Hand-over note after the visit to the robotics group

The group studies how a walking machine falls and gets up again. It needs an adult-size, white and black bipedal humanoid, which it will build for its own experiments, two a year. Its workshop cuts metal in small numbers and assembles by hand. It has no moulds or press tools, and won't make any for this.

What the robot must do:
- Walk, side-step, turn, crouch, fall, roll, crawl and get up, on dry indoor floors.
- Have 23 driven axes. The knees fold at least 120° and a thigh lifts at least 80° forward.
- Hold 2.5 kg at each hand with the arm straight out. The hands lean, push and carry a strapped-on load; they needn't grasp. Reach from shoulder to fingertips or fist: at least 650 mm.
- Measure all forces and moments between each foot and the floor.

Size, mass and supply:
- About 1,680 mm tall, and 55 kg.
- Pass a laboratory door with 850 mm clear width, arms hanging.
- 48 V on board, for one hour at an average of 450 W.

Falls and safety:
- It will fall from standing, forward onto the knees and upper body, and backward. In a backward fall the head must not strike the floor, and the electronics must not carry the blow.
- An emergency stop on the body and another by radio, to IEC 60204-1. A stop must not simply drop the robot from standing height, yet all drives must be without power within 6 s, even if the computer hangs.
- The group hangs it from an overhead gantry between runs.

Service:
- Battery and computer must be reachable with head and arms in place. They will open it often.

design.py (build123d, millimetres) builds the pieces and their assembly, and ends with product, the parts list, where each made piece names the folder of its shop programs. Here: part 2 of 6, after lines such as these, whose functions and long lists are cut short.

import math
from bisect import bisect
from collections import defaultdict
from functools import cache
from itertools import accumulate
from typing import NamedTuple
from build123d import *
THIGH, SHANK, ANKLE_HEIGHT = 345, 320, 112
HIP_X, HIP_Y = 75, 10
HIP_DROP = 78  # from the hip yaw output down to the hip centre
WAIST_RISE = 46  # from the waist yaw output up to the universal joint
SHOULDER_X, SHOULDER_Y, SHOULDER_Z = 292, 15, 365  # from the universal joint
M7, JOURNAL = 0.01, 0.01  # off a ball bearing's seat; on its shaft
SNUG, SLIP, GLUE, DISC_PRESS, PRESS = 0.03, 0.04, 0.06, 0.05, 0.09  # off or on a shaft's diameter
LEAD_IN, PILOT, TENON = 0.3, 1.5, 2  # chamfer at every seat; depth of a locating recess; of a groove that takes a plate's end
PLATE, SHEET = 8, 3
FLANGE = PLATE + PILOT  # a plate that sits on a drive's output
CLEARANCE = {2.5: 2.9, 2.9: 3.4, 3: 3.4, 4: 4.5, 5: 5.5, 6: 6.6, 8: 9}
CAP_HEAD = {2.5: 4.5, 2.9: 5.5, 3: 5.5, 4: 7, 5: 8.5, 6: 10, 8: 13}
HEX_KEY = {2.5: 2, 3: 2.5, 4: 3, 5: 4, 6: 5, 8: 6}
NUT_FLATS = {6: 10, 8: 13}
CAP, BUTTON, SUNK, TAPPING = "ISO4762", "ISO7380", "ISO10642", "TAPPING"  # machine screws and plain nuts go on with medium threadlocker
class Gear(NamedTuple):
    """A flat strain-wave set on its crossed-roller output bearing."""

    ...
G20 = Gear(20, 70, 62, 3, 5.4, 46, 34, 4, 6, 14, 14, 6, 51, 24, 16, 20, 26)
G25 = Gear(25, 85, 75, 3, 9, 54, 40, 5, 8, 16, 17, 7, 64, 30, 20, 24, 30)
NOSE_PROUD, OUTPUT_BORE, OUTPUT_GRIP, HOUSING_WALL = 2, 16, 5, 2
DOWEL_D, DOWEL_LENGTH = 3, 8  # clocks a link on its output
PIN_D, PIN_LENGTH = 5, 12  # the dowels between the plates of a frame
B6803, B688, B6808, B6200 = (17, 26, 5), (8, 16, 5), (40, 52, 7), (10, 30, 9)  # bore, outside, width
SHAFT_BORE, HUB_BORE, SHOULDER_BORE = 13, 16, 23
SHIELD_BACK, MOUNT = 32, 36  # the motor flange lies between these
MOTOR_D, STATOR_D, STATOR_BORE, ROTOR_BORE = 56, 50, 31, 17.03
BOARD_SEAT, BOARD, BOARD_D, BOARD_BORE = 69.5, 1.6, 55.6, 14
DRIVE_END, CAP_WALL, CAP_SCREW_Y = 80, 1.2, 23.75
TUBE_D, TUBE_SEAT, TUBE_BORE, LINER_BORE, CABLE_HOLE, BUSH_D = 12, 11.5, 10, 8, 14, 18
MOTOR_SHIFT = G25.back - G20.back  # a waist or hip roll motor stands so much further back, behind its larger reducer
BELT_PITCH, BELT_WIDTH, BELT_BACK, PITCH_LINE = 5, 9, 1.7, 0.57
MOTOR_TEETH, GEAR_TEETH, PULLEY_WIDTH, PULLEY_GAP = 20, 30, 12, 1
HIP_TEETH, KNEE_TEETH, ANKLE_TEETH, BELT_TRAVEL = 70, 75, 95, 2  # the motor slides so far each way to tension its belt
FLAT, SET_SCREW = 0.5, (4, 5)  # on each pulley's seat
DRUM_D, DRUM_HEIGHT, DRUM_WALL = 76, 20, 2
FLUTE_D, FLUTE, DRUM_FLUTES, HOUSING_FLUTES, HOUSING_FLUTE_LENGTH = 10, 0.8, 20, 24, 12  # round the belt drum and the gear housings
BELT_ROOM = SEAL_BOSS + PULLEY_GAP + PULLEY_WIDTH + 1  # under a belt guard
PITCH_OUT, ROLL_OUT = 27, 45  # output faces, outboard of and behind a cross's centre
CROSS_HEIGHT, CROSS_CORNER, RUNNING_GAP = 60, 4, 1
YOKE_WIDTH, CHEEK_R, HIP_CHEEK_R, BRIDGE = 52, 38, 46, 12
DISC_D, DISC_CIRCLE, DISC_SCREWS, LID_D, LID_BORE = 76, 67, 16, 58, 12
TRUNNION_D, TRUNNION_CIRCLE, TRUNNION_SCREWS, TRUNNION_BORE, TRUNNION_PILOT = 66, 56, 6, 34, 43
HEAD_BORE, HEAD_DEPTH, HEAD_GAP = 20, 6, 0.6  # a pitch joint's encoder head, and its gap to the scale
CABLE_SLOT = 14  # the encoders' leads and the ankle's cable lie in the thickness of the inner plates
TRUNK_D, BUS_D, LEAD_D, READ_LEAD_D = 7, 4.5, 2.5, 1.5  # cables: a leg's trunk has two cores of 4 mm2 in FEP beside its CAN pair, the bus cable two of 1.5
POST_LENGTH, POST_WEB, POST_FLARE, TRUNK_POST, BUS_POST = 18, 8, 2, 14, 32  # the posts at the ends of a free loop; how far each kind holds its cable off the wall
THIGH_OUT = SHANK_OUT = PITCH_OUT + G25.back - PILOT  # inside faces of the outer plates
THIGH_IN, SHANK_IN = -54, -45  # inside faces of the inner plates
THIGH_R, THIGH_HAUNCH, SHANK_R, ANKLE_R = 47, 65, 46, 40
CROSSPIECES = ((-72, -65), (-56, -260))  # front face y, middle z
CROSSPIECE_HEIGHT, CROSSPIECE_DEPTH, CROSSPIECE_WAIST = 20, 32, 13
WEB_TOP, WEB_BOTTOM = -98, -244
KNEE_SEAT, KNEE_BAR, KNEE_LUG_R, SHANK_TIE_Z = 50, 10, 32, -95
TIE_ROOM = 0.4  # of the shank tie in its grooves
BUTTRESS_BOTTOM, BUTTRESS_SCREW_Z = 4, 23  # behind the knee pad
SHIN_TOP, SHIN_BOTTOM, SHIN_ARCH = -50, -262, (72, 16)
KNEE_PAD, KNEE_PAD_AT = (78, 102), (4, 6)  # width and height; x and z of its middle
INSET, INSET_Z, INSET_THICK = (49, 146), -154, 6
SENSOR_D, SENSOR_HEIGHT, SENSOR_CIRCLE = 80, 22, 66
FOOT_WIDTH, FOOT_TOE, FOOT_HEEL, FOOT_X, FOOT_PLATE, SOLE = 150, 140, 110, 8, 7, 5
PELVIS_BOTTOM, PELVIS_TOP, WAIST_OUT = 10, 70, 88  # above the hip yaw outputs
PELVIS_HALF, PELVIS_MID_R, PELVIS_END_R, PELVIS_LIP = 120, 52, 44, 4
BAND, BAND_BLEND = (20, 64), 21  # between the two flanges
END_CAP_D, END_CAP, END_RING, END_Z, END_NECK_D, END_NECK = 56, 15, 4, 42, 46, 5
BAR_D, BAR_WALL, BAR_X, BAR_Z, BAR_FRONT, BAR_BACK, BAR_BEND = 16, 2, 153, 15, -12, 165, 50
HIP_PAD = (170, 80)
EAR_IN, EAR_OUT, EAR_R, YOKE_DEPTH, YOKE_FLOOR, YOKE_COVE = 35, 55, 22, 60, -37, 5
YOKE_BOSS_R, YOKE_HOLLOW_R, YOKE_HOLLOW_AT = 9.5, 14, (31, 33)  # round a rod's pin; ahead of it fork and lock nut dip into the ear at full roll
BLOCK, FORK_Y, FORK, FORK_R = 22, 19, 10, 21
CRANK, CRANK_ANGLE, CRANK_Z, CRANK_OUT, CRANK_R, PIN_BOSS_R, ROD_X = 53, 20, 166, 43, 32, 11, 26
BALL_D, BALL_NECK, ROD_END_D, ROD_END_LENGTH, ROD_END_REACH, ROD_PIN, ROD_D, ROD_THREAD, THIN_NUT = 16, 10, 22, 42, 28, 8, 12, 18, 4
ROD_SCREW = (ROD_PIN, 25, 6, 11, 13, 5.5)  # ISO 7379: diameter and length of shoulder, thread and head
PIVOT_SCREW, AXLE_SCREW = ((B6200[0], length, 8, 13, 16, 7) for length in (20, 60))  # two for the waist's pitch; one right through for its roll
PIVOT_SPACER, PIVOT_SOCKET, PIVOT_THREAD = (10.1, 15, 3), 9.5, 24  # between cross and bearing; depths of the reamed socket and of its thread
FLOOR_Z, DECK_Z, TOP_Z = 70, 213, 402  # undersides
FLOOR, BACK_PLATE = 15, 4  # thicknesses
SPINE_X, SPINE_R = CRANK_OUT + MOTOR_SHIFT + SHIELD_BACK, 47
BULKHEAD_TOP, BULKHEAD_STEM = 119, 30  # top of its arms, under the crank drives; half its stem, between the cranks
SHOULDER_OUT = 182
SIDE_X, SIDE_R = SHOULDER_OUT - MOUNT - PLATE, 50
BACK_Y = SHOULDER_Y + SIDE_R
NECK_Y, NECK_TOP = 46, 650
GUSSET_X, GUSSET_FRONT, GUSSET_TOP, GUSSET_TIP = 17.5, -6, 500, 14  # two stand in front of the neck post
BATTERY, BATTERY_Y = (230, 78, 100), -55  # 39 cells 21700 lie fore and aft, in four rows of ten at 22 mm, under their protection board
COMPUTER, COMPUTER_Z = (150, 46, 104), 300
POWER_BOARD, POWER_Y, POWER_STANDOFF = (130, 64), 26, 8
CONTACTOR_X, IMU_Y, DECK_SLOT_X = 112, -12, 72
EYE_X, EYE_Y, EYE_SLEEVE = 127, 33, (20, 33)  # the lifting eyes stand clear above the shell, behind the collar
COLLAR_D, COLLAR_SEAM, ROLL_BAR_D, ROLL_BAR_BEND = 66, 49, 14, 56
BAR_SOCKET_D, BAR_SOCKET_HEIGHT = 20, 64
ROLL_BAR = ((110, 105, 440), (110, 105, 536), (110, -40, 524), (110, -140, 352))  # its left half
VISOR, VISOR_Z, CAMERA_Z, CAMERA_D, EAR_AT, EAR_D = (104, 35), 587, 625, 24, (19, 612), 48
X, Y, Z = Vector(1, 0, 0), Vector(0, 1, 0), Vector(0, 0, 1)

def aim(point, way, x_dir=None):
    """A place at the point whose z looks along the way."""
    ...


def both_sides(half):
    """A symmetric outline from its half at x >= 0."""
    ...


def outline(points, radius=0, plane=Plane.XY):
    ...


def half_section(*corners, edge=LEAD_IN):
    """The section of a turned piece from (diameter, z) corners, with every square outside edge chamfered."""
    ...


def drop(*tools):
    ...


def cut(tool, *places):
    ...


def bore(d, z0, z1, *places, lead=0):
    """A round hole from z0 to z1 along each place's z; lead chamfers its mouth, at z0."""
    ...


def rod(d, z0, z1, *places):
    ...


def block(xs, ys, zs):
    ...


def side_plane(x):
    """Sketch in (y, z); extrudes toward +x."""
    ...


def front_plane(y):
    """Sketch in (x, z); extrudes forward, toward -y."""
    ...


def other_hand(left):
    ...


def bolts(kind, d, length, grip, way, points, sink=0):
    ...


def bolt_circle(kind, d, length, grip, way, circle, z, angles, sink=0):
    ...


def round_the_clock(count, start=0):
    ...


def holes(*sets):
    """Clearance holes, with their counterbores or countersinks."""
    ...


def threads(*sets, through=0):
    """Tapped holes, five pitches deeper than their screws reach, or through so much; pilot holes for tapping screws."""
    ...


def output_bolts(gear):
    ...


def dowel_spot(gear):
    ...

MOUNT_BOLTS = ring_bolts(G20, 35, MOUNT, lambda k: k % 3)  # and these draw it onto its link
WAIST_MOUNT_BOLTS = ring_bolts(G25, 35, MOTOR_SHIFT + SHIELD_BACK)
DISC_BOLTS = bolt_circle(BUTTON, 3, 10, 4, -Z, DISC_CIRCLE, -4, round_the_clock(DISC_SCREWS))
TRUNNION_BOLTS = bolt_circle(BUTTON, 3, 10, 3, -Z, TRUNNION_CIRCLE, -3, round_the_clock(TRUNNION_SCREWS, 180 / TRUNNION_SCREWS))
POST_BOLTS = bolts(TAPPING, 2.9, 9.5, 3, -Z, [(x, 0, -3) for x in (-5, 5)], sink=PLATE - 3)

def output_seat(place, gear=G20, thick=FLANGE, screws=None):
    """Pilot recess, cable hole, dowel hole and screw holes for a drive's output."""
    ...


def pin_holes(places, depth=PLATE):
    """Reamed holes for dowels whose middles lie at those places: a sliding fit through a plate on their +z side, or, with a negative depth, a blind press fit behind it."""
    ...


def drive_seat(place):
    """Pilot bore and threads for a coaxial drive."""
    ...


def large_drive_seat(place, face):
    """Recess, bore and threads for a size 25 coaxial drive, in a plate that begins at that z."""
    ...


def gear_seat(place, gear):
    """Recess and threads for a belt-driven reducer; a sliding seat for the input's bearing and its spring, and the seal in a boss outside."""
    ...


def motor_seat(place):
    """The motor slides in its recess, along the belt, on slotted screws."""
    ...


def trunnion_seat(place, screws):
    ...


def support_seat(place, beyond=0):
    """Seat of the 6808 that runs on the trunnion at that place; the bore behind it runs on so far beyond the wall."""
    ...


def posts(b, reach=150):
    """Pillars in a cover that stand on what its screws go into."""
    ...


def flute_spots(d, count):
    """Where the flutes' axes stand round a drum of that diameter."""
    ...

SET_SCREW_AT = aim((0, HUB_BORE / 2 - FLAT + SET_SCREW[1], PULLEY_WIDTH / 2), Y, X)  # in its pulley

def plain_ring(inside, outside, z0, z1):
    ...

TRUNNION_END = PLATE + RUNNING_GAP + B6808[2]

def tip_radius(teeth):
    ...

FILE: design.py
def make_pulley(teeth):
    rim = (PULLEY_WIDTH - BELT_WIDTH) / 2 - 0.5
    with BuildPart() as pulley:
        with BuildSketch():
            Circle(tip_radius(teeth))
            with PolarLocations(tip_radius(teeth) - 0.6, teeth, start_angle=90):
                Circle(1.55, mode=Mode.SUBTRACT)
        extrude(amount=PULLEY_WIDTH)
        if teeth == MOTOR_TEETH:
            add(rod(2 * tip_radius(teeth) + 5, 0, rim, Pos(), Pos(0, 0, PULLEY_WIDTH - rim)))
        bore(HUB_BORE, 0, PULLEY_WIDTH)
        bore(SET_SCREW[0], -SET_SCREW[1], tip_radius(teeth), SET_SCREW_AT)
    return pulley.part


def make_set_screw():
    d, length = SET_SCREW
    with BuildPart() as screw:
        revolve(half_section((0, -length), (d, -length), (d, 0), (0, 0), edge=0), Axis.Z)
        chamfer(screw.edges().sort_by(Axis.Z)[0], 0.45)
        with BuildSketch():
            RegularPolygon(1, 6, major_radius=False)
        extrude(amount=-2, mode=Mode.SUBTRACT)
    return screw.part


def make_cable_bush(hole, wall):
    with BuildPart() as bush:
        revolve(half_section((hole - 4, -1), (hole - GLUE, -1), (hole - GLUE, wall), (hole + 3, wall), (hole + 3, wall + 1.5), (hole - 4, wall + 1.5)), Axis.Z)
    return bush.part


def make_tube_liner(shift):
    """Keeps the cable off the tube's ends and the link's hole."""
    return plain_ring(LINER_BORE, TUBE_BORE - GLUE, -OUTPUT_GRIP - 1, DRIVE_END + shift + 2)


def belt_centres(teeth):
    """How far apart a belt of so many teeth holds the pulleys."""
    free, step = BELT_PITCH * (teeth - (GEAR_TEETH + MOTOR_TEETH) / 2), tip_radius(GEAR_TEETH) - tip_radius(MOTOR_TEETH)
    return (free + math.sqrt(free ** 2 - 8 * step ** 2)) / 4


HIP_CENTRES, KNEE_CENTRES, ANKLE_CENTRES = map(belt_centres, (HIP_TEETH, KNEE_TEETH, ANKLE_TEETH))


def round_the_pulleys(centres, out):
    """All that lies inside a line so far outside the reducer's pulley, at the origin, and the motor's, along x."""
    large, small = (tip_radius(teeth) + out for teeth in (GEAR_TEETH, MOTOR_TEETH))
    with BuildSketch() as loop:
        Circle(large)
        with Locations((centres, 0)):
            Circle(small)
        add(outline(belted((0, 0), large, (centres, 0), small)))
    return loop.sketch


def make_belt(centres):
    with BuildPart() as belt:
        extrude(round_the_pulleys(centres, BELT_BACK), BELT_WIDTH / 2, both=True)
        extrude(round_the_pulleys(centres, 0), BELT_WIDTH / 2, both=True, mode=Mode.SUBTRACT)
    return belt.part


def make_nut(d, height, insert=0):
    """A locking nut's nylon insert stands so much above its hexagon."""
    with BuildPart() as nut:
        with BuildSketch():
            RegularPolygon(NUT_FLATS[d] / 2, 6, major_radius=False)
        extrude(amount=height)
        if insert:
            add(rod(0.9 * NUT_FLATS[d], height, height + insert))
        bore(d, 0, height + insert)
    return nut.part


def make_dowel(d, length):
    with BuildPart() as pin:
        revolve(half_section((0, 0), (d, 0), (d, length), (0, length)), Axis.Z)
    return pin.part


def make_shoulder_screw(size):
    """ISO 7379; z = 0 lies under the head."""
    d, length, thread, reach, head, height = size
    with BuildPart() as screw:
        revolve(half_section((0, -length - reach), (thread, -length - reach), (thread, -length), (d, -length), (d, 0), (head, 0), (head, height), (0, height), edge=0), Axis.Z)
        with BuildSketch(Plane.XY.offset(height)):
            RegularPolygon(d / 4, 6, major_radius=False)
        extrude(amount=-0.4 * d, mode=Mode.SUBTRACT)
    return screw.part


def make_screw(kind, d, length):
    head = {CAP: [(d, 0), (CAP_HEAD[d], 0), (CAP_HEAD[d], d), (0, d)],
            BUTTON: [(d, 0), (1.9 * d, 0), (1.9 * d, 0.1 * d), (1.5 * d, 0.38 * d), (0.9 * d, 0.55 * d), (0, 0.55 * d)],
            SUNK: [(d, -0.62 * d), (2.24 * d, 0), (0, 0)],
            TAPPING: [(d, 0), (5.5, 0), (5.5, 1.3), (3.6, 2.4), (0, 2.4)]}[kind]
    tip = [(0, -length), (0.6, -length), (d, 2.3 - length)] if kind == TAPPING else [(0, -length), (d, -length)]
    with BuildPart() as screw:
        revolve(half_section(*tip, *head, edge=0), Axis.Z)
        with BuildSketch(Plane.XY.offset(head[-1][1])):
            if kind == TAPPING:
                Rectangle(3, 0.7)
                Rectangle(0.7, 3)
            else:
                RegularPolygon((HEX_KEY[d] if kind == CAP else 0.64 * d) / 2, 6, major_radius=False)
        extrude(amount=-0.45 * d, mode=Mode.SUBTRACT)
    return screw.part


# ================================================================ hip and ankle: a yoke round a cross, both drawn about the joint's centre
# The ankle's yoke is the hip's, upside down.
BRIDGE_TOP = HIP_DROP + PILOT
CHEEK_FRONT, CHEEK_BACK = -ROLL_OUT - RUNNING_GAP, ROLL_OUT + MOUNT  # their inside faces
BRIDGE_OUTPUT = aim((0, 0, HIP_DROP), Z, -Y)
ROLL_DRIVE, ROLL_OUTPUT = aim((0, ROLL_OUT, 0), Y, Z), aim((0, ROLL_OUT, 0), Y, -X)
ROLL_TRUNNION = aim((0, CHEEK_FRONT - PLATE, 0), Y, Z)
PITCH_OUTPUT = aim((PITCH_OUT, 0, 0), X, Y)
FRONT_CHEEK_BOLTS = bolts(CAP, 5, 12, 3.5, -Y, [(x, CHEEK_FRONT - 3.5, BRIDGE_TOP - BRIDGE / 2) for x in (-15, 15)], sink=5)
BACK_CHEEK_BOLTS = bolts(CAP, 6, 20, PLATE, Y, [(x, CHEEK_BACK + PLATE, BRIDGE_TOP - BRIDGE / 2) for x in (-19, 19)])
FRONT_CHEEK_PINS = [aim((x, CHEEK_FRONT, BRIDGE_TOP - BRIDGE / 2), -Y) for x in (-6, 6)]
BACK_CHEEK_PINS = [aim((x, CHEEK_BACK, BRIDGE_TOP - BRIDGE / 2), Y) for x in (-10, 10)]
PIN_DEPTH = -PIN_LENGTH / 2 - 2  # of a dowel's blind hole
HIP_ROLL_BOLTS = output_bolts(G25)._replace(spots=[spot for spot in output_bolts(G25).spots if spot.position.X > -G25.out_circle / 2 + 2])  # the pitch wall covers the other two
CHEEK_CABLE_Z = 54
CHEEK_BUSH = aim((0, CHEEK_BACK, CHEEK_CABLE_Z), Y, Z)
CROSS_POST = aim((THIGH_IN + RUNNING_GAP + PLATE, -29, -20), X, -Z)


def make_yoke_bridge():
    with BuildPart() as bridge:
        with BuildSketch(Plane.XY.offset(BRIDGE_TOP)):
            with Locations((0, (CHEEK_FRONT + CHEEK_BACK) / 2)):
                Rectangle(YOKE_WIDTH, CHEEK_BACK - CHEEK_FRONT)
            with Locations((0, 48)):
                RectangleRounded(26, 34, 7, mode=Mode.SUBTRACT)
        extrude(amount=-BRIDGE)
        output_seat(BRIDGE_OUTPUT, thick=BRIDGE)
        threads(FRONT_CHEEK_BOLTS, BACK_CHEEK_BOLTS)
        pin_holes(FRONT_CHEEK_PINS + BACK_CHEEK_PINS, PIN_DEPTH)
    return bridge.part


def cheek(y, radius=CHEEK_R):
    with BuildSketch(front_plane(y)) as sketch:
        Circle(radius)
        with Locations((0, BRIDGE_TOP / 2)):
            Rectangle(YOKE_WIDTH, BRIDGE_TOP)
        fillet(sketch.vertices().filter_by(lambda v: 1 < v.Y < radius), 20)
    return sketch.sketch


def make_front_cheek():
    with BuildPart() as plate:
        extrude(cheek(CHEEK_FRONT), PLATE)
        trunnion_seat(ROLL_TRUNNION, DISC_BOLTS)
        holes(FRONT_CHEEK_BOLTS)
        pin_holes(FRONT_CHEEK_PINS)
    return plate.part


def back_cheek(radius):
    with BuildPart() as plate:
        extrude(cheek(CHEEK_BACK, radius), -PLATE)
        bore(BUSH_D, PLATE, 0, CHEEK_BUSH, lead=LEAD_IN)
        holes(BACK_CHEEK_BOLTS)
        pin_holes(BACK_CHEEK_PINS)
    return plate.part


def make_back_cheek():
    with BuildPart() as plate:
        add(back_cheek(CHEEK_R))
        drive_seat(ROLL_DRIVE)
    return plate.part


def make_hip_cheek():
    """The back cheek of a hip, for the larger drive."""
    with BuildPart() as plate:
        add(back_cheek(HIP_CHEEK_R))
        large_drive_seat(ROLL_DRIVE, MOUNT)
    return plate.part


def pitch_trunnion(inside, z=0):
    """Its x looks along the link, toward the motor."""
    return aim((inside - PLATE, 0, z), X, Z if z else -Z)


def cross(roll, inside, screws=None):
    """A frame: two walls sit on the roll and pitch outputs, the two opposite hold their support bearings."""
    x0, x1, y0, y1, wall = inside + RUNNING_GAP, PITCH_OUT + PILOT, -ROLL_OUT, ROLL_OUT + PILOT, OUTPUT_GRIP + PILOT
    with BuildPart() as frame:
        with BuildSketch():
            add(outline([(x0, y0), (x1, y0), (x1, y1), (x0, y1)], 2))
            add(outline([(x0 + PLATE, y0 + PLATE), (x1 - wall, y0 + PLATE), (x1 - wall, y1 - wall), (x0 + PLATE, y1 - wall)], CROSS_CORNER), mode=Mode.SUBTRACT)
        extrude(amount=CROSS_HEIGHT / 2, both=True)
        output_seat(PITCH_OUTPUT, G25, wall)
        output_seat(ROLL_OUTPUT, roll, wall, screws)
        support_seat(pitch_trunnion(inside))
        support_seat(ROLL_TRUNNION, beyond=CROSS_CORNER)  # right through the corner's fillet
    return frame.part


def make_hip_cross():
    with BuildPart() as frame:
        add(cross(G25, THIGH_IN, HIP_ROLL_BOLTS))
        holes(POST_BOLTS.at(CROSS_POST, Pos(0, 0, -2 * CROSS_POST.position.Z) * CROSS_POST))  # one pair for each hand
    return frame.part


def make_ankle_cross():
    return cross(G20, SHANK_IN)


def trunnion(d, screws, mouth):
    step, face = PLATE + RUNNING_GAP, -screws.grip
    with BuildPart() as pin:
        revolve(half_section(*mouth, (d, face), (d, 0), (TRUNNION_PILOT - SLIP, 0), (TRUNNION_PILOT - SLIP, step), (B6808[0] + JOURNAL, step),
                             (B6808[0] + JOURNAL, TRUNNION_END), (TRUNNION_BORE, TRUNNION_END)), Axis.Z)
        holes(screws)
    return pin.part


def make_roll_disc():
    return trunnion(DISC_D, DISC_BOLTS, [(TRUNNION_BORE, -2), (LID_D, -2), (LID_D, -DISC_BOLTS.grip)])


def make_pitch_trunnion():
    """The encoder head lies on a shoulder in its bore; the cables leave by a slot along x."""
    face, shoulder, inside = -TRUNNION_BOLTS.grip, TRUNNION_END - HEAD_DEPTH, TRUNNION_BORE - 3
    with BuildPart() as pin:
        add(trunnion(TRUNNION_D, TRUNNION_BOLTS, [(TRUNNION_BORE, shoulder), (inside, shoulder), (inside, face)]))
        drop(block((0, TRUNNION_D), (-CABLE_SLOT / 2, CABLE_SLOT / 2), (face, PLATE - 0.5)))
    return pin.part


def make_disc_lid():
    with BuildPart() as lid:
        revolve(half_section((LID_BORE, -2), (LID_D + PRESS, -2), (LID_D + PRESS, -5), (LID_BORE + 4, -5), (LID_BORE, -3)), Axis.Z)
    return lid.part


# ================================================================ thigh, drawn about the hip centre; shank, about the knee
class BeltDrive(NamedTuple):
    """A reducer at z on a link's outer plate, and its motor so far up or down the link."""

    gear: Gear
    z: float
    way: Vector
    centres: float

    @property
    def head(self):
        return aim((PITCH_OUT, 0, self.z), X, self.way)

    @property
    def motor(self):
        return self.head * aim((self.centres, 0, self.gear.back + G20.back), -Z, X)

    @property
    def outside(self):
        return self.head * Pos(0, 0, self.gear.back - PILOT + PLATE)

    def seats(self):
        gear_seat(self.head, self.gear)
        motor_seat(self.motor)


HIP_BELT, KNEE_BELT = BeltDrive(G25, 0, -Z, HIP_CENTRES), BeltDrive(G25, -THIGH, Z, KNEE_CENTRES)
ANKLE_BELT = BeltDrive(G25, -SHANK, Z, ANKLE_CENTRES)
HALF_TURN, FLIP = Rot(0, 0, 180), Rot(180, 0, 0)
HIP_POST = Pos(THIGH_IN, 8, -170) * Rot(-30, 0, 0) * aim((0, 0, 0), X, -Z)  # leans, so that the hip's loop always bows backward
KNEE_POST, SHANK_POST = aim((THIGH_IN, 0, -239), X, -Z), aim((SHANK_IN, 0, -71), X, -Z)


def crosspiece_bolts(outer, places):
    face, way = (THIGH_OUT + PLATE, X) if outer else (THIGH_IN - PLATE, -X)
    return bolts(CAP, 4, 12, 3.5, way, [Vector(face, y, z) - way * 4.5 for y, z in places], sink=5)


CROSSPIECE_SCREWS = (14, 26)  # behind its front face
CROSSPIECE_HOLES = [(y + back, z) for y, z in CROSSPIECES for back in CROSSPIECE_SCREWS]
CROSSPIECE_PIN = (20, 6)  # behind its front face, and above its middle
CROSSPIECE_PINS = [(y + CROSSPIECE_PIN[0], z + CROSSPIECE_PIN[1]) for y, z in CROSSPIECES]
THIGH_MIDDLE = Pos((THIGH_IN + THIGH_OUT) / 2, 0, 0)


def crosspiece_pins(outer, places):
    """They set the inner plate's trunnions in line with the outer plate's drives."""
    return [aim((THIGH_OUT if outer else THIGH_IN, y, z), X if outer else -X) for y, z in places]


def fore_and_aft(places):
    return [(side * y, z) for y, z in places for side in (1, -1)]


def edge_bolts(xs, half_depth, zs, way=-Y):
    """Hold a thin plate on the edges of two side plates."""
    return bolts(BUTTON, 3, 10, SHEET, way, [Vector(x, 0, z) + way * (half_depth + SHEET) for x in xs for z in zs])


THIGH_EDGES, SHANK_EDGES = (THIGH_IN - PLATE / 2, THIGH_OUT + PLATE / 2), (SHANK_IN - PLATE / 2, SHANK_OUT + PLATE / 2)
WEB_ROWS, SHIN_ROWS = (WEB_TOP - 7, -170, WEB_BOTTOM + 6), (-72, -112, -184, -220, SHIN_BOTTOM + 7)
HIP_GUARD_BOLTS = bolts(CAP, 4, 10, 3, X, [(THIGH_OUT + PLATE + 3, y, -82) for y in (-42, 42)] + [(THIGH_OUT + PLATE + 3, y, -30) for y in (-45, 45)], sink=60)
THIGH_GUARD_BOLTS = bolts(CAP, 3, 6, 3, -Y, [(x, -THIGH_R - SHEET - 3, z) for x, z in ((-24, -116), (-39, -205))], sink=60)
THIGH_PAD_BOLTS = bolts(CAP, 3, 6, 3, -Y, [(x, -THIGH_R - SHEET - 3, z) for x, z in ((51, -139), (-3, -214))], sink=60)
INSET_BOLTS = bolts(BUTTON, 3, 6, 3, -Y, [(KNEE_PAD_AT[0] + x, -SHANK_R - SHEET - 3, INSET_Z + 46) for x in (-13, 13)], sink=4)
BELT_GUARD_BOLTS = bolts(BUTTON, 3, 10, 4, Z, [(x, 0, 4) for x in (49, 69)], sink=BELT_ROOM)
KNEE_BAR_Z = -KNEE_SEAT - KNEE_BAR / 2
KNEE_LUG_BOLTS = bolts(CAP, 5, 20, KNEE_BAR, -Z, [(PITCH_OUT + PILOT - FLANGE / 2, y, -KNEE_SEAT - KNEE_BAR) for y in (-24, -8, 8, 24)])
# Dowels set the knee's output in line with the inner plate's bearing, and the ankle's drive with its trunnion
KNEE_LUG_PINS = [aim((PITCH_OUT + PILOT - FLANGE / 2, y, -KNEE_SEAT), -Z) for y in (-16, 16)]
TIE_PINS = [aim((SHANK_OUT + TENON, y, SHANK_TIE_Z), X) for y in (-26, -4)]
BUTTRESS_ENDS = (SHANK_IN - PLATE, PITCH_OUT + PILOT)
BUTTRESS_MIDDLE = Pos(sum(BUTTRESS_ENDS) / 2, 0, 0)
BUTTRESS_BOLTS = bolts(CAP, 4, 16, SHANK_R - KNEE_LUG_R - 4.5, -Y, [(x, 4.5 - SHANK_R, BUTTRESS_SCREW_Z) for x in (BUTTRESS_ENDS[0] + FLANGE / 2, BUTTRESS_ENDS[1] - FLANGE / 2)], sink=5)
RUNGS = {KNEE_BAR_Z: (-20, (-40, -27)), SHANK_TIE_Z: (15, (-37, -15, 7))}  # by its z: where a rung's outer end stops, and its screws there
DRUM_BOLTS = bolts(BUTTON, 3, 25, DRUM_HEIGHT, X, [(SHANK_OUT + PLATE + DRUM_HEIGHT, y, ANKLE_CENTRES - SHANK + 18) for y in (-26, 26)])


def rung_bolts(outer, *levels):
    """The inner ones lie flush, for the thigh's plate passes over them."""
    if outer:
        return bolts(BUTTON, 5, 16, PLATE - TENON, X, [(SHANK_OUT + PLATE, y, z) for z in levels for y in RUNGS[z][1]])
    return bolts(SUNK, 5, 16, PLATE - TENON, -X, [(SHANK_IN - PLATE, y, z) for z in levels for y in (-22, 0, 22)])


def rung_pins(*levels):
    return [aim((SHANK_IN - TENON, y, z), -X) for z in levels for y in (-11, 11)]


def rung_grooves():
    """The knee's torque goes into the side plates by the knee bar's close groove, not by friction. The tie is set by its dowels alone, and stands clear of its groove's walls."""
    halves = {KNEE_BAR_Z: (KNEE_BAR + SLIP) / 2, SHANK_TIE_Z: (KNEE_BAR + TIE_ROOM) / 2}
    drop(*(block((SHANK_IN - TENON, SHANK_OUT + TENON), (-SHANK_R, SHANK_R), (z - half, z + half)) for z, half in halves.items()))


def thigh_outline(x):
    with BuildSketch(side_plane(x)) as sketch:
        add(outline(both_sides([(THIGH_R, 0), (THIGH_HAUNCH, -52), (THIGH_HAUNCH, -74), (THIGH_R, WEB_TOP + 5), (THIGH_R, -THIGH)])))
        with Locations((0, 0), (0, -THIGH)):
            Circle(THIGH_R)
        fillet(sketch.vertices().filter_by(lambda v: -THIGH + 1 < v.Y < 1 and abs(v.X) > 1), 12)
    return sketch.sketch


def windows(x, *slots, ways=()):
    """Lightening windows in a side plate, each as middle z, width, height; ways are cable slots, each from one z to another."""
    with BuildSketch(side_plane(x)) as sketch:
        for z, width, height in slots:
            with Locations((0, z)):
                RectangleRounded(width, height, 9)
        for z0, z1 in ways:
            with Locations((0, (z0 + z1) / 2)):
                Rectangle(CABLE_SLOT, abs(z1 - z0))
    extrude(sketch.sketch, PLATE, mode=Mode.SUBTRACT)


def make_thigh_outer_plate():
    with BuildPart() as plate:
        extrude(thigh_outline(THIGH_OUT), PLATE)
        windows(THIGH_OUT, (-166, 60, 26))
        for belt in (HIP_BELT, KNEE_BELT):
            belt.seats()
            threads(BELT_GUARD_BOLTS.at(belt.outside), through=PLATE)
        holes(crosspiece_bolts(True, fore_and_aft(CROSSPIECE_HOLES)))
        pin_holes(crosspiece_pins(True, fore_and_aft(CROSSPIECE_PINS)))
        threads(*(edge_bolts(THIGH_EDGES[1:], THIGH_R, WEB_ROWS, way) for way in (-Y, Y)))
        threads(HIP_GUARD_BOLTS, through=PLATE)
    return plate.part


def make_thigh_inner_plate():
    with BuildPart() as plate:
        extrude(thigh_outline(THIGH_IN), -PLATE)
        drop(block((THIGH_IN, THIGH_IN - PLATE), (-THIGH_R, THIGH_R), (THIGH_R - 3, THIGH_R)))  # passes the yoke when the hip rolls inward
        windows(THIGH_IN - PLATE, (-100, 62, 112), (-205, 62, 42), (-278, 44, 52), ways=((0, -100), (-278, -THIGH)))
        for z in (0, -THIGH):
            trunnion_seat(pitch_trunnion(THIGH_IN, z), TRUNNION_BOLTS)
        holes(crosspiece_bolts(False, fore_and_aft(CROSSPIECE_HOLES)), POST_BOLTS.at(HIP_POST, HALF_TURN * mirrored(HIP_POST), KNEE_POST))
        pin_holes(crosspiece_pins(False, fore_and_aft(CROSSPIECE_PINS)))
        threads(*(edge_bolts(THIGH_EDGES[:1], THIGH_R, WEB_ROWS, way) for way in (-Y, Y)))
    return plate.part


def arch(width, rise):
    """The circle's segment on that chord, which lies along x."""
    with BuildSketch(Plane.XZ) as segment:
        with BuildLine():
            ThreePointArc((-width / 2, 0), (0, rise), (width / 2, 0))
            Line((width / 2, 0), (-width / 2, 0))
        make_face()
    return segment.sketch


def make_thigh_crosspiece():
    """Drawn about the middle of its front face."""
    half, leg, bar, here = (THIGH_OUT - THIGH_IN) / 2, 15, 10, THIGH_MIDDLE.inverse()
    with BuildPart() as piece:
        with BuildSketch() as plan:
            add(outline(both_sides([(half, 0), (half, CROSSPIECE_DEPTH), (half - leg, CROSSPIECE_DEPTH), (half - leg, bar)])))
            fillet(plan.vertices().filter_by(lambda v: v.Y < bar + 1), 6)
        extrude(amount=CROSSPIECE_HEIGHT / 2, both=True)
        hollow = Pos(0, 0, -CROSSPIECE_HEIGHT / 2) * arch(2 * (half - leg) - 2, (CROSSPIECE_HEIGHT - CROSSPIECE_WAIST) / 2)
        for side in (hollow, Rot(0, 180, 0) * hollow):
            extrude(side, CROSSPIECE_DEPTH, both=True, mode=Mode.SUBTRACT)
        for outer in (True, False):
            threads(crosspiece_bolts(outer, [(back, 0) for back in CROSSPIECE_SCREWS]).at(here))
            pin_holes([here * pin for pin in crosspiece_pins(outer, [CROSSPIECE_PIN])], PIN_DEPTH)
    return piece.part


def front_plate_middle(half_depth):
    return Pos(0, -half_depth - SHEET / 2, 0)


def make_thigh_web():
    middle = front_plate_middle(THIGH_R).inverse()
    x0, x1 = THIGH_IN - PLATE, THIGH_OUT + PLATE
    with BuildPart() as web:
        extrude(outline([(x0, WEB_TOP), (x1, WEB_TOP), (x1, WEB_BOTTOM), (x0, WEB_BOTTOM)], 3, Plane.XZ), SHEET / 2, both=True)
        extrude(outline([(-40, -136), (44, -136), (44, -190), (-40, -190)], 9, Plane.XZ), SHEET, both=True, mode=Mode.SUBTRACT)
        holes(edge_bolts(THIGH_EDGES, THIGH_R, WEB_ROWS).at(middle))
        threads(THIGH_GUARD_BOLTS.at(middle), THIGH_PAD_BOLTS.at(middle), through=SHEET)
    return web.part


def shank_outline(x, top, radius):
    """Straight sides from the given top corners down to the shin plate's end, then round the ankle."""
    with BuildSketch(side_plane(x)) as sketch:
        add(outline([*top, (SHANK_R, SHIN_BOTTOM), (radius, -SHANK), (-radius, -SHANK), (-SHANK_R, SHIN_BOTTOM)]))
        with Locations((0, -SHANK)):
            Circle(radius)
        if radius < SHANK_R:
            fillet(sketch.vertices().filter_by(lambda v: abs(v.Y + SHANK) < 1), 12)
    return sketch.sketch


def knee_head(x):
    """The square top of the knee lug and of the shank's inner plate, on whose front edges the buttress lies."""
    with BuildSketch(side_plane(x)) as sketch:
        Rectangle(2 * KNEE_LUG_R, KNEE_LUG_R, align=(Align.CENTER, Align.MIN))
        fillet(sketch.vertices().group_by(Axis.Y)[-1], 4)
    return sketch.sketch


def buttress_threads(end):
    """Fore and aft, one for each hand."""
    front = BUTTRESS_BOLTS._replace(spots=[BUTTRESS_BOLTS.spots[end]])
    threads(front, front._replace(spots=[HALF_TURN * mirrored(front.spots[0])]))


def make_left_shank_outer_plate():
    """Its top is cut back, so that the thigh's plate passes when the knee folds."""
    with BuildPart() as plate:
        extrude(shank_outline(SHANK_OUT, [(-SHANK_R, -KNEE_SEAT), (-21, -KNEE_SEAT), (SHANK_R, -KNEE_SEAT - 21 - SHANK_R)], SHANK_R), PLATE)
        windows(SHANK_OUT, (-216, 20, 52))
        ANKLE_BELT.seats()
        threads(BELT_GUARD_BOLTS.at(ANKLE_BELT.outside), through=PLATE)
        rung_grooves()
        holes(rung_bolts(True, *RUNGS))
        pin_holes(TIE_PINS)
        threads(edge_bolts(SHANK_EDGES[1:], SHANK_R, SHIN_ROWS))
        threads(DRUM_BOLTS, through=PLATE)
    return plate.part


def make_right_shank_outer_plate():
    return other_hand(make_left_shank_outer_plate())


def make_shank_inner_plate():
    with BuildPart() as plate:
        extrude(shank_outline(SHANK_IN, [(-SHANK_R, SHIN_TOP), (-KNEE_LUG_R, 0), (KNEE_LUG_R, 0), (SHANK_R, SHIN_TOP)], ANKLE_R), -PLATE)
        extrude(knee_head(SHANK_IN), -PLATE)
        windows(SHANK_IN - PLATE, (-138, 60, 56), (-226, 60, 104), ways=((-226, -SHANK),))
        buttress_threads(0)
        rung_grooves()
        support_seat(pitch_trunnion(THIGH_IN))
        trunnion_seat(pitch_trunnion(SHANK_IN, -SHANK), TRUNNION_BOLTS)
        holes(rung_bolts(False, *RUNGS), POST_BOLTS.at(SHANK_POST))
        pin_holes(rung_pins(*RUNGS))
        threads(*(edge_bolts(SHANK_EDGES[:1], SHANK_R, SHIN_ROWS, way) for way in (-Y, Y)))
    return plate.part


def make_knee_lug():
    with BuildPart() as lug:
        extrude(knee_head(PITCH_OUT + PILOT), -FLANGE)
        add(block((PITCH_OUT + PILOT, PITCH_OUT + PILOT - FLANGE), (-KNEE_LUG_R, KNEE_LUG_R), (0, -KNEE_SEAT)))
        output_seat(aim((PITCH_OUT, 0, 0), X, Z), G25)
        threads(KNEE_LUG_BOLTS)
        pin_holes(KNEE_LUG_PINS, PIN_DEPTH)
        buttress_threads(1)
    return lug.part

def make_knee_buttress():
    """Backs the shin plate's tongue, and takes a landing on the knee straight into the lug and the inner plate; drawn about its own middle."""
    half = (BUTTRESS_ENDS[1] - BUTTRESS_ENDS[0]) / 2
    foot, back = half - FLANGE, PLATE - SHANK_R
    with BuildPart() as bar:
        with BuildSketch(Plane.XY.offset(BUTTRESS_BOTTOM)) as plan:
            add(outline(both_sides([(half, -SHANK_R), (half, -KNEE_LUG_R), (foot, -KNEE_LUG_R), (foot, back)])))
            fillet(plan.vertices().filter_by(lambda v: abs(v.Y - back) < 0.1), 5)
        extrude(amount=KNEE_LUG_R - 2 - BUTTRESS_BOTTOM)
        holes(BUTTRESS_BOLTS.at(BUTTRESS_MIDDLE.inverse()))
    return bar.part


RUNG_PINS = {KNEE_BAR_Z: rung_pins(KNEE_BAR_Z), SHANK_TIE_Z: rung_pins(SHANK_TIE_Z) + TIE_PINS}


def in_rung(z, places):
    return [Pos(0, 0, -z) * place for place in places]


def rung(z):
    """Spans the shank's side plates at that z, with a window for the cable; drawn about its own middle plane."""
    x0, x1 = SHANK_IN - TENON, SHANK_OUT + TENON
    with BuildPart() as bar:
        with BuildSketch():
            add(outline([(x0, -SHANK_R), (x1, -SHANK_R), (x1, RUNGS[z][0]), (34, KNEE_LUG_R), (x0, KNEE_LUG_R)]))
            with Locations((-2, -7)):
                RectangleRounded(38, 52, 9, mode=Mode.SUBTRACT)
        extrude(amount=KNEE_BAR / 2, both=True)
        threads(*(rung_bolts(outer, z).at(Pos(0, 0, -z)) for outer in (True, False)))
        pin_holes(in_rung(z, RUNG_PINS[z]), PIN_DEPTH)
    return bar.part


def make_knee_bar():
    with BuildPart() as bar:
        add(rung(KNEE_BAR_Z))
        holes(KNEE_LUG_BOLTS.at(Pos(0, 0, -KNEE_BAR_Z)))
        pin_holes(in_rung(KNEE_BAR_Z, KNEE_LUG_PINS), KNEE_BAR)
    return bar.part


def make_shank_tie():
    return rung(SHANK_TIE_Z)


def make_shin_plate():
    """Ties the side plates together; its tongue carries the knee pad."""
    middle, (x, z), (width, height) = front_plate_middle(SHANK_R).inverse(), KNEE_PAD_AT, KNEE_PAD
    x0, x1 = SHANK_IN - PLATE, SHANK_OUT + PLATE
    with BuildPart() as plate:
        extrude(outline([(x0, SHIN_BOTTOM), (x1, SHIN_BOTTOM), (x1, SHIN_TOP), (x + width / 2, SHIN_TOP), (x + width / 2, z + height / 2),
                         (x - width / 2, z + height / 2), (x - width / 2, SHIN_TOP), (x0, SHIN_TOP)], 6, Plane.XZ), SHEET / 2, both=True)
        extrude(Pos(0, 0, SHIN_BOTTOM) * arch(*SHIN_ARCH), SHEET, both=True, mode=Mode.SUBTRACT)
        holes(edge_bolts(SHANK_EDGES, SHANK_R, SHIN_ROWS).at(middle))
        threads(INSET_BOLTS.at(middle), through=SHEET)
    return plate.part


def cable_post(d, height):
    """Its eye is flared at both ends, so that the cable bends off it without a kink."""
    half, eye, outside = POST_LENGTH / 2, d + 0.3, d + 6
    with BuildPart() as post:
        with BuildSketch():
            Rectangle(POST_LENGTH, POST_WEB)
        extrude(amount=height)
        add(rod(outside, -half, half, aim((0, 0, height), X)))
        bore(eye, -half, half, aim((0, 0, height), X))
        fillet(post.edges().filter_by(GeomType.CIRCLE).filter_by(lambda edge: edge.radius < eye / 2 + 0.1), POST_FLARE)
        threads(POST_BOLTS)
    return post.part


def make_trunk_post():
    return cable_post(TRUNK_D, TRUNK_POST)


def make_cable_post():
    return cable_post(BUS_D, BUS_POST)


def belt_guard(centres):
    """Keeps fingers out of a belt."""
    room, centres = 5, centres + BELT_TRAVEL
    with BuildPart() as guard:
        extrude(round_the_pulleys(centres, room + DRUM_WALL), BELT_ROOM + DRUM_WALL)
        extrude(round_the_pulleys(centres, room), BELT_ROOM, mode=Mode.SUBTRACT)
        add(posts(BELT_GUARD_BOLTS, BELT_ROOM - BELT_GUARD_BOLTS.grip))
        holes(BELT_GUARD_BOLTS)
    return guard.part


def make_belt_guard():
    """One shape fits hip and knee."""
    return belt_guard(KNEE_CENTRES)


def make_ankle_belt_guard():
    """Covers the belt from the drum down."""
    with BuildPart() as guard:
        add(belt_guard(ANKLE_CENTRES))
        bore(DRUM_D + 1, -1, BELT_ROOM + DRUM_WALL + 1, Pos(ANKLE_CENTRES, 0, 0))
    return guard.part


def make_belt_drum():
    """Guards the ankle motor's pulley; below it the ankle's belt guard takes over."""
    base = aim((SHANK_OUT + PLATE, 0, ANKLE_CENTRES - SHANK), X, -Z)
    with BuildPart() as drum:
        with BuildSketch(base):
            Circle(DRUM_D / 2)
        extrude(amount=DRUM_HEIGHT)
        with BuildSketch(base) as room:
            Circle(DRUM_D / 2 - DRUM_WALL)
            with Locations((-DRUM_D / 2 - 13, 0)):
                Rectangle(DRUM_D, DRUM_D, mode=Mode.SUBTRACT)
            fillet(room.vertices(), 6)
            SlotOverall(54, 42)
            with Locations((DRUM_D / 2, 0)):
                Rectangle(DRUM_D - 10, 44)
        extrude(amount=DRUM_HEIGHT - DRUM_WALL, mode=Mode.SUBTRACT)
        bore(FLUTE_D, 0, DRUM_HEIGHT, *(base * spot for spot in flute_spots(DRUM_D, DRUM_FLUTES)))
        holes(DRUM_BOLTS)
    return drum.part


# ================================================================ foot, drawn about the ankle's centre
FOOT_TOP = -HIP_DROP - SENSOR_HEIGHT
SENSOR_BOLTS = bolt_circle(SUNK, 5, 16, FOOT_PLATE, -Z, SENSOR_CIRCLE, FOOT_TOP - FOOT_PLATE, round_the_clock(6))
STAND_BOLTS = bolts(BUTTON, 4, 6, 0, Z, [(FOOT_X + x, -47, FOOT_TOP) for x in (-62, 62)])  # close the threads by which a foot is held on its stand
SENSOR_FOOT = SENSOR_BOLTS.at((Rot(0, 180, 0) * BRIDGE_OUTPUT).inverse())


def footprint(z):
    with BuildSketch(Plane.XY.offset(z)) as sketch:
        with Locations((FOOT_X, (FOOT_HEEL - FOOT_TOE) / 2)):
            RectangleRounded(FOOT_WIDTH, FOOT_TOE + FOOT_HEEL, 8)
    return sketch.sketch


def make_left_foot_plate():
    with BuildPart() as plate:
        extrude(footprint(FOOT_TOP), -FOOT_PLATE)
        with BuildSketch(Plane.XY.offset(FOOT_TOP - FOOT_PLATE)):  # pockets above the sole
            for y, depth in ((-90, 76), (76, 46)):
                with Locations((FOOT_X, y)):
                    with GridLocations(46, 0, 3, 1):
                        RectangleRounded(38, depth, 9)
        extrude(amount=4, mode=Mode.SUBTRACT)
        holes(SENSOR_BOLTS)
        threads(STAND_BOLTS, through=FOOT_PLATE)
    return plate.part


def make_right_foot_plate():
    return other_hand(make_left_foot_plate())


def make_sole():
    with BuildPart() as sole:
        with BuildSketch():
            RectangleRounded(FOOT_WIDTH, FOOT_TOE + FOOT_HEEL, 8)
        extrude(amount=SOLE)
    return sole.part


def make_force_sensor():
    """Its top has the pattern of a size 20 output; z runs down from there."""
    with BuildPart() as sensor:
        revolve(half_section((0, 0), (G20.nose, 0), (G20.nose, 3), (SENSOR_D, 3), (SENSOR_D, SENSOR_HEIGHT), (0, SENSOR_HEIGHT), edge=0.5), Axis.Z)
        threads(output_bolts(G20), through=9)
        bore(DOWEL_D, 0, DOWEL_LENGTH / 2, dowel_spot(G20))
        threads(SENSOR_FOOT, through=12)
    return sensor.part


def make_pad_layer(size, thick):
    with BuildPart() as layer:
        with BuildSketch():
            RectangleRounded(*size, 6)
        extrude(amount=thick)
    return layer.part


# ================================================================ pelvis, drawn about the waist axis at the level of the hip yaw outputs
HIP_YAW_DRIVE = aim((HIP_X, HIP_Y, 0), Z, Y)
WAIST_YAW_DRIVE = aim((0, 0, WAIST_OUT), -Z, Y)
WAIST_YAW_MOTOR = WAIST_YAW_DRIVE * Pos(0, 0, MOTOR_SHIFT)
END_CAP_AT = aim((PELVIS_HALF, HIP_Y, END_Z), X, Z)
END_CAP_BOLTS = bolts(CAP, 4, 16, 11, Z, [(0, y, 11) for y in (-17, 17)], sink=9)
BAR_EAR = (44, 115)
BAR_BOLTS = bolts(CAP, 5, 25, BAR_D, X, [(BAR_X + BAR_D / 2, y, BAR_Z) for y in (BAR_EAR[0] + 7, BAR_EAR[1] - 7)])
HIP_PAD_AT = aim((0, BAR_BACK + BAR_D / 2, BAR_Z), Y, X)
SADDLE, SADDLE_CROWN, SADDLE_FOOT = (12, 56), 8, 8  # straddles the bar under the hip pad's plate: thickness and length
SADDLES = [HIP_PAD_AT * Pos(x, 0, 0) for x in (-60, 60)]
CROWN_BOLTS = bolts(SUNK, 4, 25, SHEET + BAR_D, Z, [(0, 0, SHEET)])  # pins the bar between plate and crown, in double shear
SADDLE_BOLTS = bolts(SUNK, 4, 10, SHEET, Z, [(0, y, SHEET) for y in (-22, 22)])
HIP_PAD_BOLTS = CROWN_BOLTS.at(*SADDLES)


def left_and_right(b):
    return b._replace(spots=[*b.spots, *(mirrored(spot) for spot in b.spots)])


def mirrored(place, plane="y"):
    """Where the right-hand copy stands of a piece that is symmetric across that plane of its own."""
    frame = Plane(place)
    origin, x, z = (Vector(-v.X, v.Y, v.Z) for v in (frame.origin, frame.x_dir, frame.z_dir))
    return aim(origin, -z if plane == "z" else z, -x if plane == "x" else x)


def pelvis_plan(lip=0, blend=100):
    """Three barrels in a row, blended into each other, with a boss at each end, on which a round neck is cut."""
    with BuildSketch() as plan:
        Circle(PELVIS_MID_R - lip)
        with Locations((HIP_X, HIP_Y), (-HIP_X, HIP_Y)):
            Circle(PELVIS_END_R - lip)
        fillet(plan.vertices().filter_by(lambda v: 20 < abs(v.X) < 60 and abs(v.Y) > 10), blend)
        with Locations(*((side * (PELVIS_HALF - 15), HIP_Y) for side in (1, -1))):
            Rectangle(30, END_CAP_D - lip)
        fillet(plan.vertices().filter_by(lambda v: 100 < abs(v.X) < PELVIS_HALF - 1 and abs(v.Y - HIP_Y) > 1), BAND_BLEND)
    return plan.sketch


def make_pelvis(necks=True):
    ends, ear = [END_CAP_AT, mirrored(END_CAP_AT)], BAR_X - BAR_D / 2
    roots = (PELVIS_HALF, HIP_Y + END_CAP_D / 2), (HIP_X, HIP_Y + PELVIS_END_R)
    with BuildPart() as pelvis:
        with BuildSketch(Plane.XY.offset(PELVIS_BOTTOM)) as flange:  # with ears for the guard bar
            add(pelvis_plan())
            for side in (1, -1):
                add(outline([(side * x, y) for x, y in ((HIP_X, HIP_Y), roots[0], (ear, BAR_EAR[0]), (ear, BAR_EAR[1]), (ear - 20, BAR_EAR[1]), roots[1])]))
            fillet(flange.vertices().filter_by(lambda v: min(math.dist((abs(v.X), v.Y), root) for root in roots) < 0.01), 10)
        extrude(amount=BAND[0] - PELVIS_BOTTOM)
        with BuildSketch(Plane.XY.offset(BAND[0])):
            add(pelvis_plan(PELVIS_LIP, BAND_BLEND))
        extrude(amount=BAND[1] - BAND[0])
        with BuildSketch(Plane.XY.offset(BAND[1])):
            add(pelvis_plan())
        extrude(amount=PELVIS_TOP - BAND[1])
        if necks:
            cut(block((-END_Z, END_Z), (-END_CAP_D / 2, END_CAP_D), (-END_NECK, END_CAP)) - rod(END_NECK_D, -END_NECK, 0)[0], END_CAP_AT, mirrored(END_CAP_AT, "x"))
            for side in (1, -1):  # the neck's shoulder runs out through the upper flange's blend
                drop(block((side * (PELVIS_HALF - END_NECK), side * ear), (HIP_Y + END_NECK_D / 2 + 1, HIP_Y + END_CAP_D), (END_Z, PELVIS_TOP)))
        drop(block((-10, 10), (0, 60), (0, WAIST_OUT - MOTOR_SHIFT - BOARD_SEAT)))  # way of the waist drive's plug
        for drive in (HIP_YAW_DRIVE, mirrored(HIP_YAW_DRIVE)):
            bore(G20.ring + 2 * HOUSING_WALL + 1, 0, MOUNT, drive)
            bore(MOTOR_D, MOUNT, MOUNT + PLATE + 2, drive, lead=LEAD_IN)
            bore(MOTOR_D + 1, MOUNT + PLATE + 2, DRIVE_END, drive)
            threads(MOUNT_BOLTS.at(drive))
        bore(G25.ring + 2 * HOUSING_WALL + 1, 0, MOTOR_SHIFT + SHIELD_BACK, WAIST_YAW_DRIVE)
        bore(G20.ring + SLIP, SHIELD_BACK, SHIELD_BACK + PLATE, WAIST_YAW_MOTOR, lead=LEAD_IN)
        bore(MOTOR_D + 1, MOUNT, DRIVE_END, WAIST_YAW_MOTOR)
        threads(WAIST_MOUNT_BOLTS.at(WAIST_YAW_DRIVE))
        threads(END_CAP_BOLTS.at(*ends), left_and_right(BAR_BOLTS))
    return pelvis.part


def make_end_ring():
    with BuildPart() as ring:
        revolve(half_section((0, 0), (END_CAP_D - 4, 0), (END_CAP_D - 4, END_RING), (0, END_RING)), Axis.Z)
        holes(END_CAP_BOLTS)
    return ring.part


def make_end_cap():
    top = END_RING + END_CAP
    with BuildPart() as cap:
        revolve(half_section((0, END_RING), (END_CAP_D, END_RING), (END_CAP_D, top - 5), (END_CAP_D - 10, top), (20, top), (20, END_RING + 3), (0, END_RING + 3)), Axis.Z)
        holes(END_CAP_BOLTS)
    return cap.part


def bent(points, radius):
    with BuildLine() as line:
        FilletPolyline(*points, radius=radius)
    return line.wire()


def along(path, d, inside=0):
    with BuildSketch(Plane(path @ 0, z_dir=path % 0)) as ring:
        Circle(d / 2)
        if inside:
            Circle(inside / 2, mode=Mode.SUBTRACT)
    sweep(ring.sketch, path)


GUARD_BAR = [(BAR_X, BAR_FRONT, BAR_Z), (BAR_X, BAR_BACK, BAR_Z), (-BAR_X, BAR_BACK, BAR_Z), (-BAR_X, BAR_FRONT, BAR_Z)]


def make_guard_bar():
    with BuildPart() as bar:
        along(bent(GUARD_BAR, BAR_BEND), BAR_D, BAR_D - 2 * BAR_WALL)
        for screws in (left_and_right(BAR_BOLTS), HIP_PAD_BOLTS):
            bore(CLEARANCE[screws.d], 1, -BAR_D - SHEET - 1, *screws.spots)
    return bar.part


def make_hip_pad_plate():
    with BuildPart() as plate:
        add(make_pad_layer(HIP_PAD, SHEET))
        holes(*(screws.at(*SADDLES).at(HIP_PAD_AT.inverse()) for screws in (CROWN_BOLTS, SADDLE_BOLTS)))
    return plate.part


def make_hip_pad_saddle():
    (thick, length), gap, top = SADDLE, BAR_D + 0.1, -BAR_D - SADDLE_CROWN
    with BuildPart() as saddle:
        with BuildSketch(Plane.YZ) as sketch:
            add(outline(both_sides([(length / 2, 0), (length / 2, -SADDLE_FOOT), (BAR_D, -SADDLE_FOOT), (BAR_D / 2, top)])))
            fillet(sketch.vertices().filter_by(lambda v: abs(v.X) < BAR_D + 1), 4.5)
            SlotOverall(2 * gap, gap, rotation=90, mode=Mode.SUBTRACT)
        extrude(amount=thick / 2, both=True)
        threads(SADDLE_BOLTS, through=SADDLE_FOOT)
        bore(CROWN_BOLTS.d, -BAR_D / 2, top)
    return saddle.part


# ================================================================ waist and torso cage, drawn about the universal joint
YOKE_OUTPUT = aim((0, 0, -WAIST_RISE), -Z, Y)
ROD_FOOT = Vector(ROD_X, CRANK * math.cos(math.radians(CRANK_ANGLE)), CRANK * math.sin(math.radians(CRANK_ANGLE)))
ROD_HEAD = ROD_FOOT + Z * CRANK_Z
CRANK_DRIVE = aim((CRANK_OUT, 0, CRANK_Z), X, Y)
CRANK_MOTOR = CRANK_DRIVE * Pos(0, 0, MOTOR_SHIFT)
CRANK_OUTPUT = aim((CRANK_OUT, 0, CRANK_Z), X, ROD_FOOT - X * ROD_X)
PIVOTS = [aim(way * reach, way) for way, reach in ((X, EAR_IN + 1), (-X, EAR_IN + 1), (Y, FORK_Y + 1), (-Y, FORK_Y + 1))]  # inner faces of the four 6200
FOOT_PIN, HEAD_PIN = (aim((CRANK_OUT + PILOT, eye.Y, eye.Z), X) for eye in (ROD_FOOT, ROD_HEAD))  # under the heads of the rods' shoulder screws, which fit reamed holes
PIN_GRIP = CRANK_OUT + PILOT - EAR_IN
EAR_BOLTS = bolts(BUTTON, 3, 6, 0, X, [(EAR_OUT, y, -22) for y in (-17, 17)])  # in the threads for cable clips
FORK_BOLTS = bolts(CAP, 5, 25, FLOOR, Z, [(x, FORK_Y + FORK / 2, FLOOR_Z + FLOOR) for x in (-13, 13)])
FLOOR_BOLTS = bolts(BUTTON, 5, 16, PLATE - TENON, X, [(SPINE_X + PLATE, y, FLOOR_Z + FLOOR / 2) for y in (-20, 0, 20)])
SPINE_BOLTS = bolts(CAP, 4, 12, 3.5, Z, [(SPINE_X + PLATE / 2, y, DECK_Z + 3.5) for y in (-40, -29, 29, 40)], sink=5)
BULKHEAD_PIN = aim((SPINE_X, 0, (FLOOR_Z + FLOOR + BULKHEAD_TOP) / 2), X)
BULKHEAD_BOLTS = bolts(CAP, 4, 12, 3.5, X, [BULKHEAD_PIN.position + (3.5, 0, z) for z in (-10, 10)], sink=5)
DECK_PINS = [aim((x, 0, DECK_Z), Z) for x in (-8, 8)]
DECK_BOLTS = bolts(CAP, 4, 12, 3.5, Z, [(x, 0, DECK_Z + 3.5) for x in (-22, 22)], sink=5)
SIDE_BOLTS = bolts(CAP, 4, 12, 3.5, X, [(SIDE_X + 3.5, SHOULDER_Y + y, z + PLATE / 2) for y in (-36, 0, 36) for z in (DECK_Z, TOP_Z)], sink=5)
SHOULDER_DRIVE = aim((SHOULDER_OUT, SHOULDER_Y, SHOULDER_Z), -X, Y)
BACK_BOLTS = bolts(BUTTON, 4, 12, BACK_PLATE, Y, [(SIDE_X + PLATE / 2, BACK_Y + BACK_PLATE, z) for z in (236, 303, 386)])
NECK_BOLTS = bolts(CAP, 4, 16, PLATE, -Z, [(x, NECK_Y + PLATE / 2, TOP_Z) for x in (-16, 16)])
GUSSET_AT = Pos(GUSSET_X, 0, 0)
GUSSET_FOOT_BOLTS = bolts(CAP, 4, 12, 3.5, -Z, [(GUSSET_X, GUSSET_FRONT + y, TOP_Z + PLATE - 3.5) for y in (7, 20)], sink=5)
GUSSET_BACK_BOLTS = bolts(CAP, 4, 12, 3.5, Y, [(GUSSET_X, NECK_Y + 3.5, GUSSET_TOP - z) for z in (8, 22, 76)], sink=5)
BAR_SOCKET_AT = Pos(*ROLL_BAR[0][:2], TOP_Z + PLATE)
BAR_SOCKET_BOLTS = bolts(CAP, 6, 20, PLATE, -Z, [(*ROLL_BAR[0][:2], TOP_Z)])
STAY_Z, STAY_D, STAY_THREAD = 460, 12, 15
STAY_BOLTS = bolts(BUTTON, 4, 30, BAR_SOCKET_D, X, [(ROLL_BAR[0][0] + BAR_SOCKET_D / 2, ROLL_BAR[0][1], STAY_Z)])
BRACE_Z, BRACE_FRONT, BRACE_TONGUE_X, BRACE_TONGUE = (335, 355), -90, 46, 12  # behind the collar's bed, above the battery
BRACE_BOLTS = bolts(CAP, 4, 16, PLATE, -Y, [(SIDE_X + PLATE / 2, SHOULDER_Y - SIDE_R - PLATE, z) for z in (BRACE_Z[0] + 4.5, BRACE_Z[1] - 4.5)])
TONGUE_BOLTS = bolts(CAP, 5, 25, ROLL_BAR_D, Z, [(side * BRACE_TONGUE_X, ROLL_BAR[3][1], ROLL_BAR[3][2] + ROLL_BAR_D / 2) for side in (1, -1)])
EYE_AT = Pos(EYE_X, EYE_Y, TOP_Z + PLATE)
DECK_TOP = DECK_Z + PLATE
BATTERY_BOLTS = bolts(CAP, 4, 10, 3, Z, [(BATTERY[0] / 2 + 7, BATTERY_Y + y, DECK_TOP + 3) for y in (-22, 22)])
CONTACTOR_BOLTS = bolts(CAP, 4, 10, 3, Z, [(CONTACTOR_X, POWER_Y + y, DECK_TOP + 3) for y in (-26, 26)])
RADIO_BOLTS = bolts(CAP, 4, 10, 3, Z, [(-CONTACTOR_X, POWER_Y + y, DECK_TOP + 3) for y in (-26, 26)])
POWER_HOLES = [(x * (POWER_BOARD[0] / 2 - 5), y * (POWER_BOARD[1] / 2 - 5)) for x in (1, -1) for y in (1, -1)]
POWER_BOLTS = bolts(CAP, 3, 16, POWER_STANDOFF + BOARD, Z, [(x, POWER_Y + y, DECK_TOP + POWER_STANDOFF + BOARD) for x, y in POWER_HOLES])
IMU_BOLTS = bolts(CAP, 3, 8, 3, -Z, [(x, IMU_Y, TOP_Z - 3) for x in (-25, 25)])
COMPUTER_BOLTS = bolts(CAP, 4, 8, 4, Y, [(COMPUTER[0] / 2 + 7, BACK_Y + BACK_PLATE + 4, COMPUTER_Z + z) for z in (-36, 36)])
RESISTOR_AT = aim((-108, BACK_Y, 265), -Y, Z)
RESISTOR_BOLTS = bolts(CAP, 3, 6, 2, Z, [(x, 0, 2) for x in (-29, 29)]).at(RESISTOR_AT)
CHEST_BOLTS = bolts(CAP, 4, 12, 4, -Y, [(SIDE_X + PLATE / 2, SHOULDER_Y - SIDE_R - 4, z) for z in (276, 322)], sink=150)
BACK_SHELL_BOLTS = bolts(CAP, 4, 8, 4, Y, [(116, BACK_Y + BACK_PLATE + 4, z) for z in (248, 372)], sink=150)
BELLY_BOLTS = bolts(CAP, 4, 12, 4, -Y, [(SPINE_X + PLATE / 2, -SPINE_R - 4, z) for z in (124, 196)], sink=150)
LOIN_BOLTS = bolts(CAP, 4, 12, 4, Y, [(SPINE_X + PLATE / 2, SPINE_R + 4, z) for z in (124, 196)], sink=150)
FACE_BOLTS = bolts(CAP, 4, 10, 4, -Y, [(x, NECK_Y - 4, VISOR_Z) for x in (-20, 20)], sink=150)
NECK_RING_BOLTS = bolts(CAP, 4, 10, 4, Y, [(x, NECK_Y + PLATE + 4, 451) for x in (-17.5, 17.5)], sink=60)
SKULL_BOLTS = bolts(CAP, 4, 10, 4, Y, [(0, NECK_Y + PLATE + 4, z) for z in (VISOR_Z - 20, NECK_TOP - 12)], sink=150)


def pivot_seat(place, depth):
    bore(B6200[1] - M7, depth, 0, place, lead=LEAD_IN)
    bore(B6200[1] - 4, 0, -1, place)


def make_waist_yoke():
    base = -WAIST_RISE - PILOT
    with BuildPart() as yoke:
        with BuildSketch(side_plane(EAR_OUT)):
            with BuildLine():
                Line((-YOKE_DEPTH / 2, base), (YOKE_DEPTH / 2, base))
                CenterArc((0, 0), EAR_R, 0, 360)
                CenterArc((ROD_FOOT.Y, ROD_FOOT.Z), YOKE_BOSS_R, 0, 360)
            make_hull()
            with Locations(YOKE_HOLLOW_AT):
                Circle(YOKE_HOLLOW_R, mode=Mode.SUBTRACT)
        extrude(amount=-2 * EAR_OUT)
        extrude(outline([(-EAR_IN, YOKE_FLOOR), (EAR_IN, YOKE_FLOOR), (EAR_IN, 60), (-EAR_IN, 60)], YOKE_COVE, Plane.XZ), 100, both=True, mode=Mode.SUBTRACT)
        output_seat(YOKE_OUTPUT, G25, YOKE_FLOOR - base)
        for pivot in PIVOTS[:2]:
            pivot_seat(pivot, EAR_OUT - EAR_IN - 1)
        bore(ROD_PIN, 0, -PIN_GRIP, FOOT_PIN, mirrored(FOOT_PIN))
        bore(ROD_SCREW[4] + 1, 0, EAR_OUT - EAR_IN, FOOT_PIN, mirrored(FOOT_PIN))
        threads(left_and_right(EAR_BOLTS))
    return yoke.part


def make_waist_cross():
    """The screws' shoulders bear in reamed bores; their threads only clamp bearings and spacers."""
    face = -PIVOT_SPACER[2]
    half_x, half_y = (pivot.position.length + face for pivot in PIVOTS[::2])
    with BuildPart() as spider:
        Box(2 * half_x, 2 * half_y, BLOCK)
        chamfer(spider.edges().filter_by(Axis.Z), 8)
        bore(PIVOT_SCREW[0], face, face - PIVOT_SOCKET, *PIVOTS[:2])
        bore(PIVOT_SCREW[2], face, face - PIVOT_THREAD, *PIVOTS[:2])
        bore(AXLE_SCREW[0], face, face - 2 * half_y, PIVOTS[2])
    return spider.part


def make_pivot_spacer():
    return plain_ring(*PIVOT_SPACER[:2], 0, PIVOT_SPACER[2])


def make_waist_fork():
    with BuildPart() as fork:
        with BuildSketch(front_plane(FORK_Y)):
            Circle(FORK_R)
            Rectangle(2 * FORK_R, FLOOR_Z, align=(Align.CENTER, Align.MIN))
        extrude(amount=-FORK)
        pivot_seat(PIVOTS[2], FORK - 1)
        threads(FORK_BOLTS)
    return fork.part


def make_crank():
    """Drawn in its drive's frame."""
    with BuildPart() as crank:
        with BuildSketch(Plane.XY.offset(PILOT)):
            Circle(CRANK_R)
            with Locations((CRANK, 0)):
                Circle(PIN_BOSS_R)
            add(outline(belted((0, 0), CRANK_R, (CRANK, 0), PIN_BOSS_R)))
        extrude(amount=-PIN_GRIP)
        output_seat(Pos(), G25, PIN_GRIP)
        bore(ROD_PIN, 0, -PIN_GRIP, CRANK_OUTPUT.inverse() * HEAD_PIN)
    return crank.part


def belted(a, ra, b, rb):
    """The four points at which a string round two circles leaves them."""
    a, b = Vector(a), Vector(b)
    sides = [(b - a).normalized().rotate(Axis.Z, way * math.degrees(math.acos((ra - rb) / (b - a).length))) for way in (1, -1)]
    return [(p.X, p.Y) for p in (a + sides[0] * ra, b + sides[0] * rb, b + sides[1] * rb, a + sides[1] * ra)]
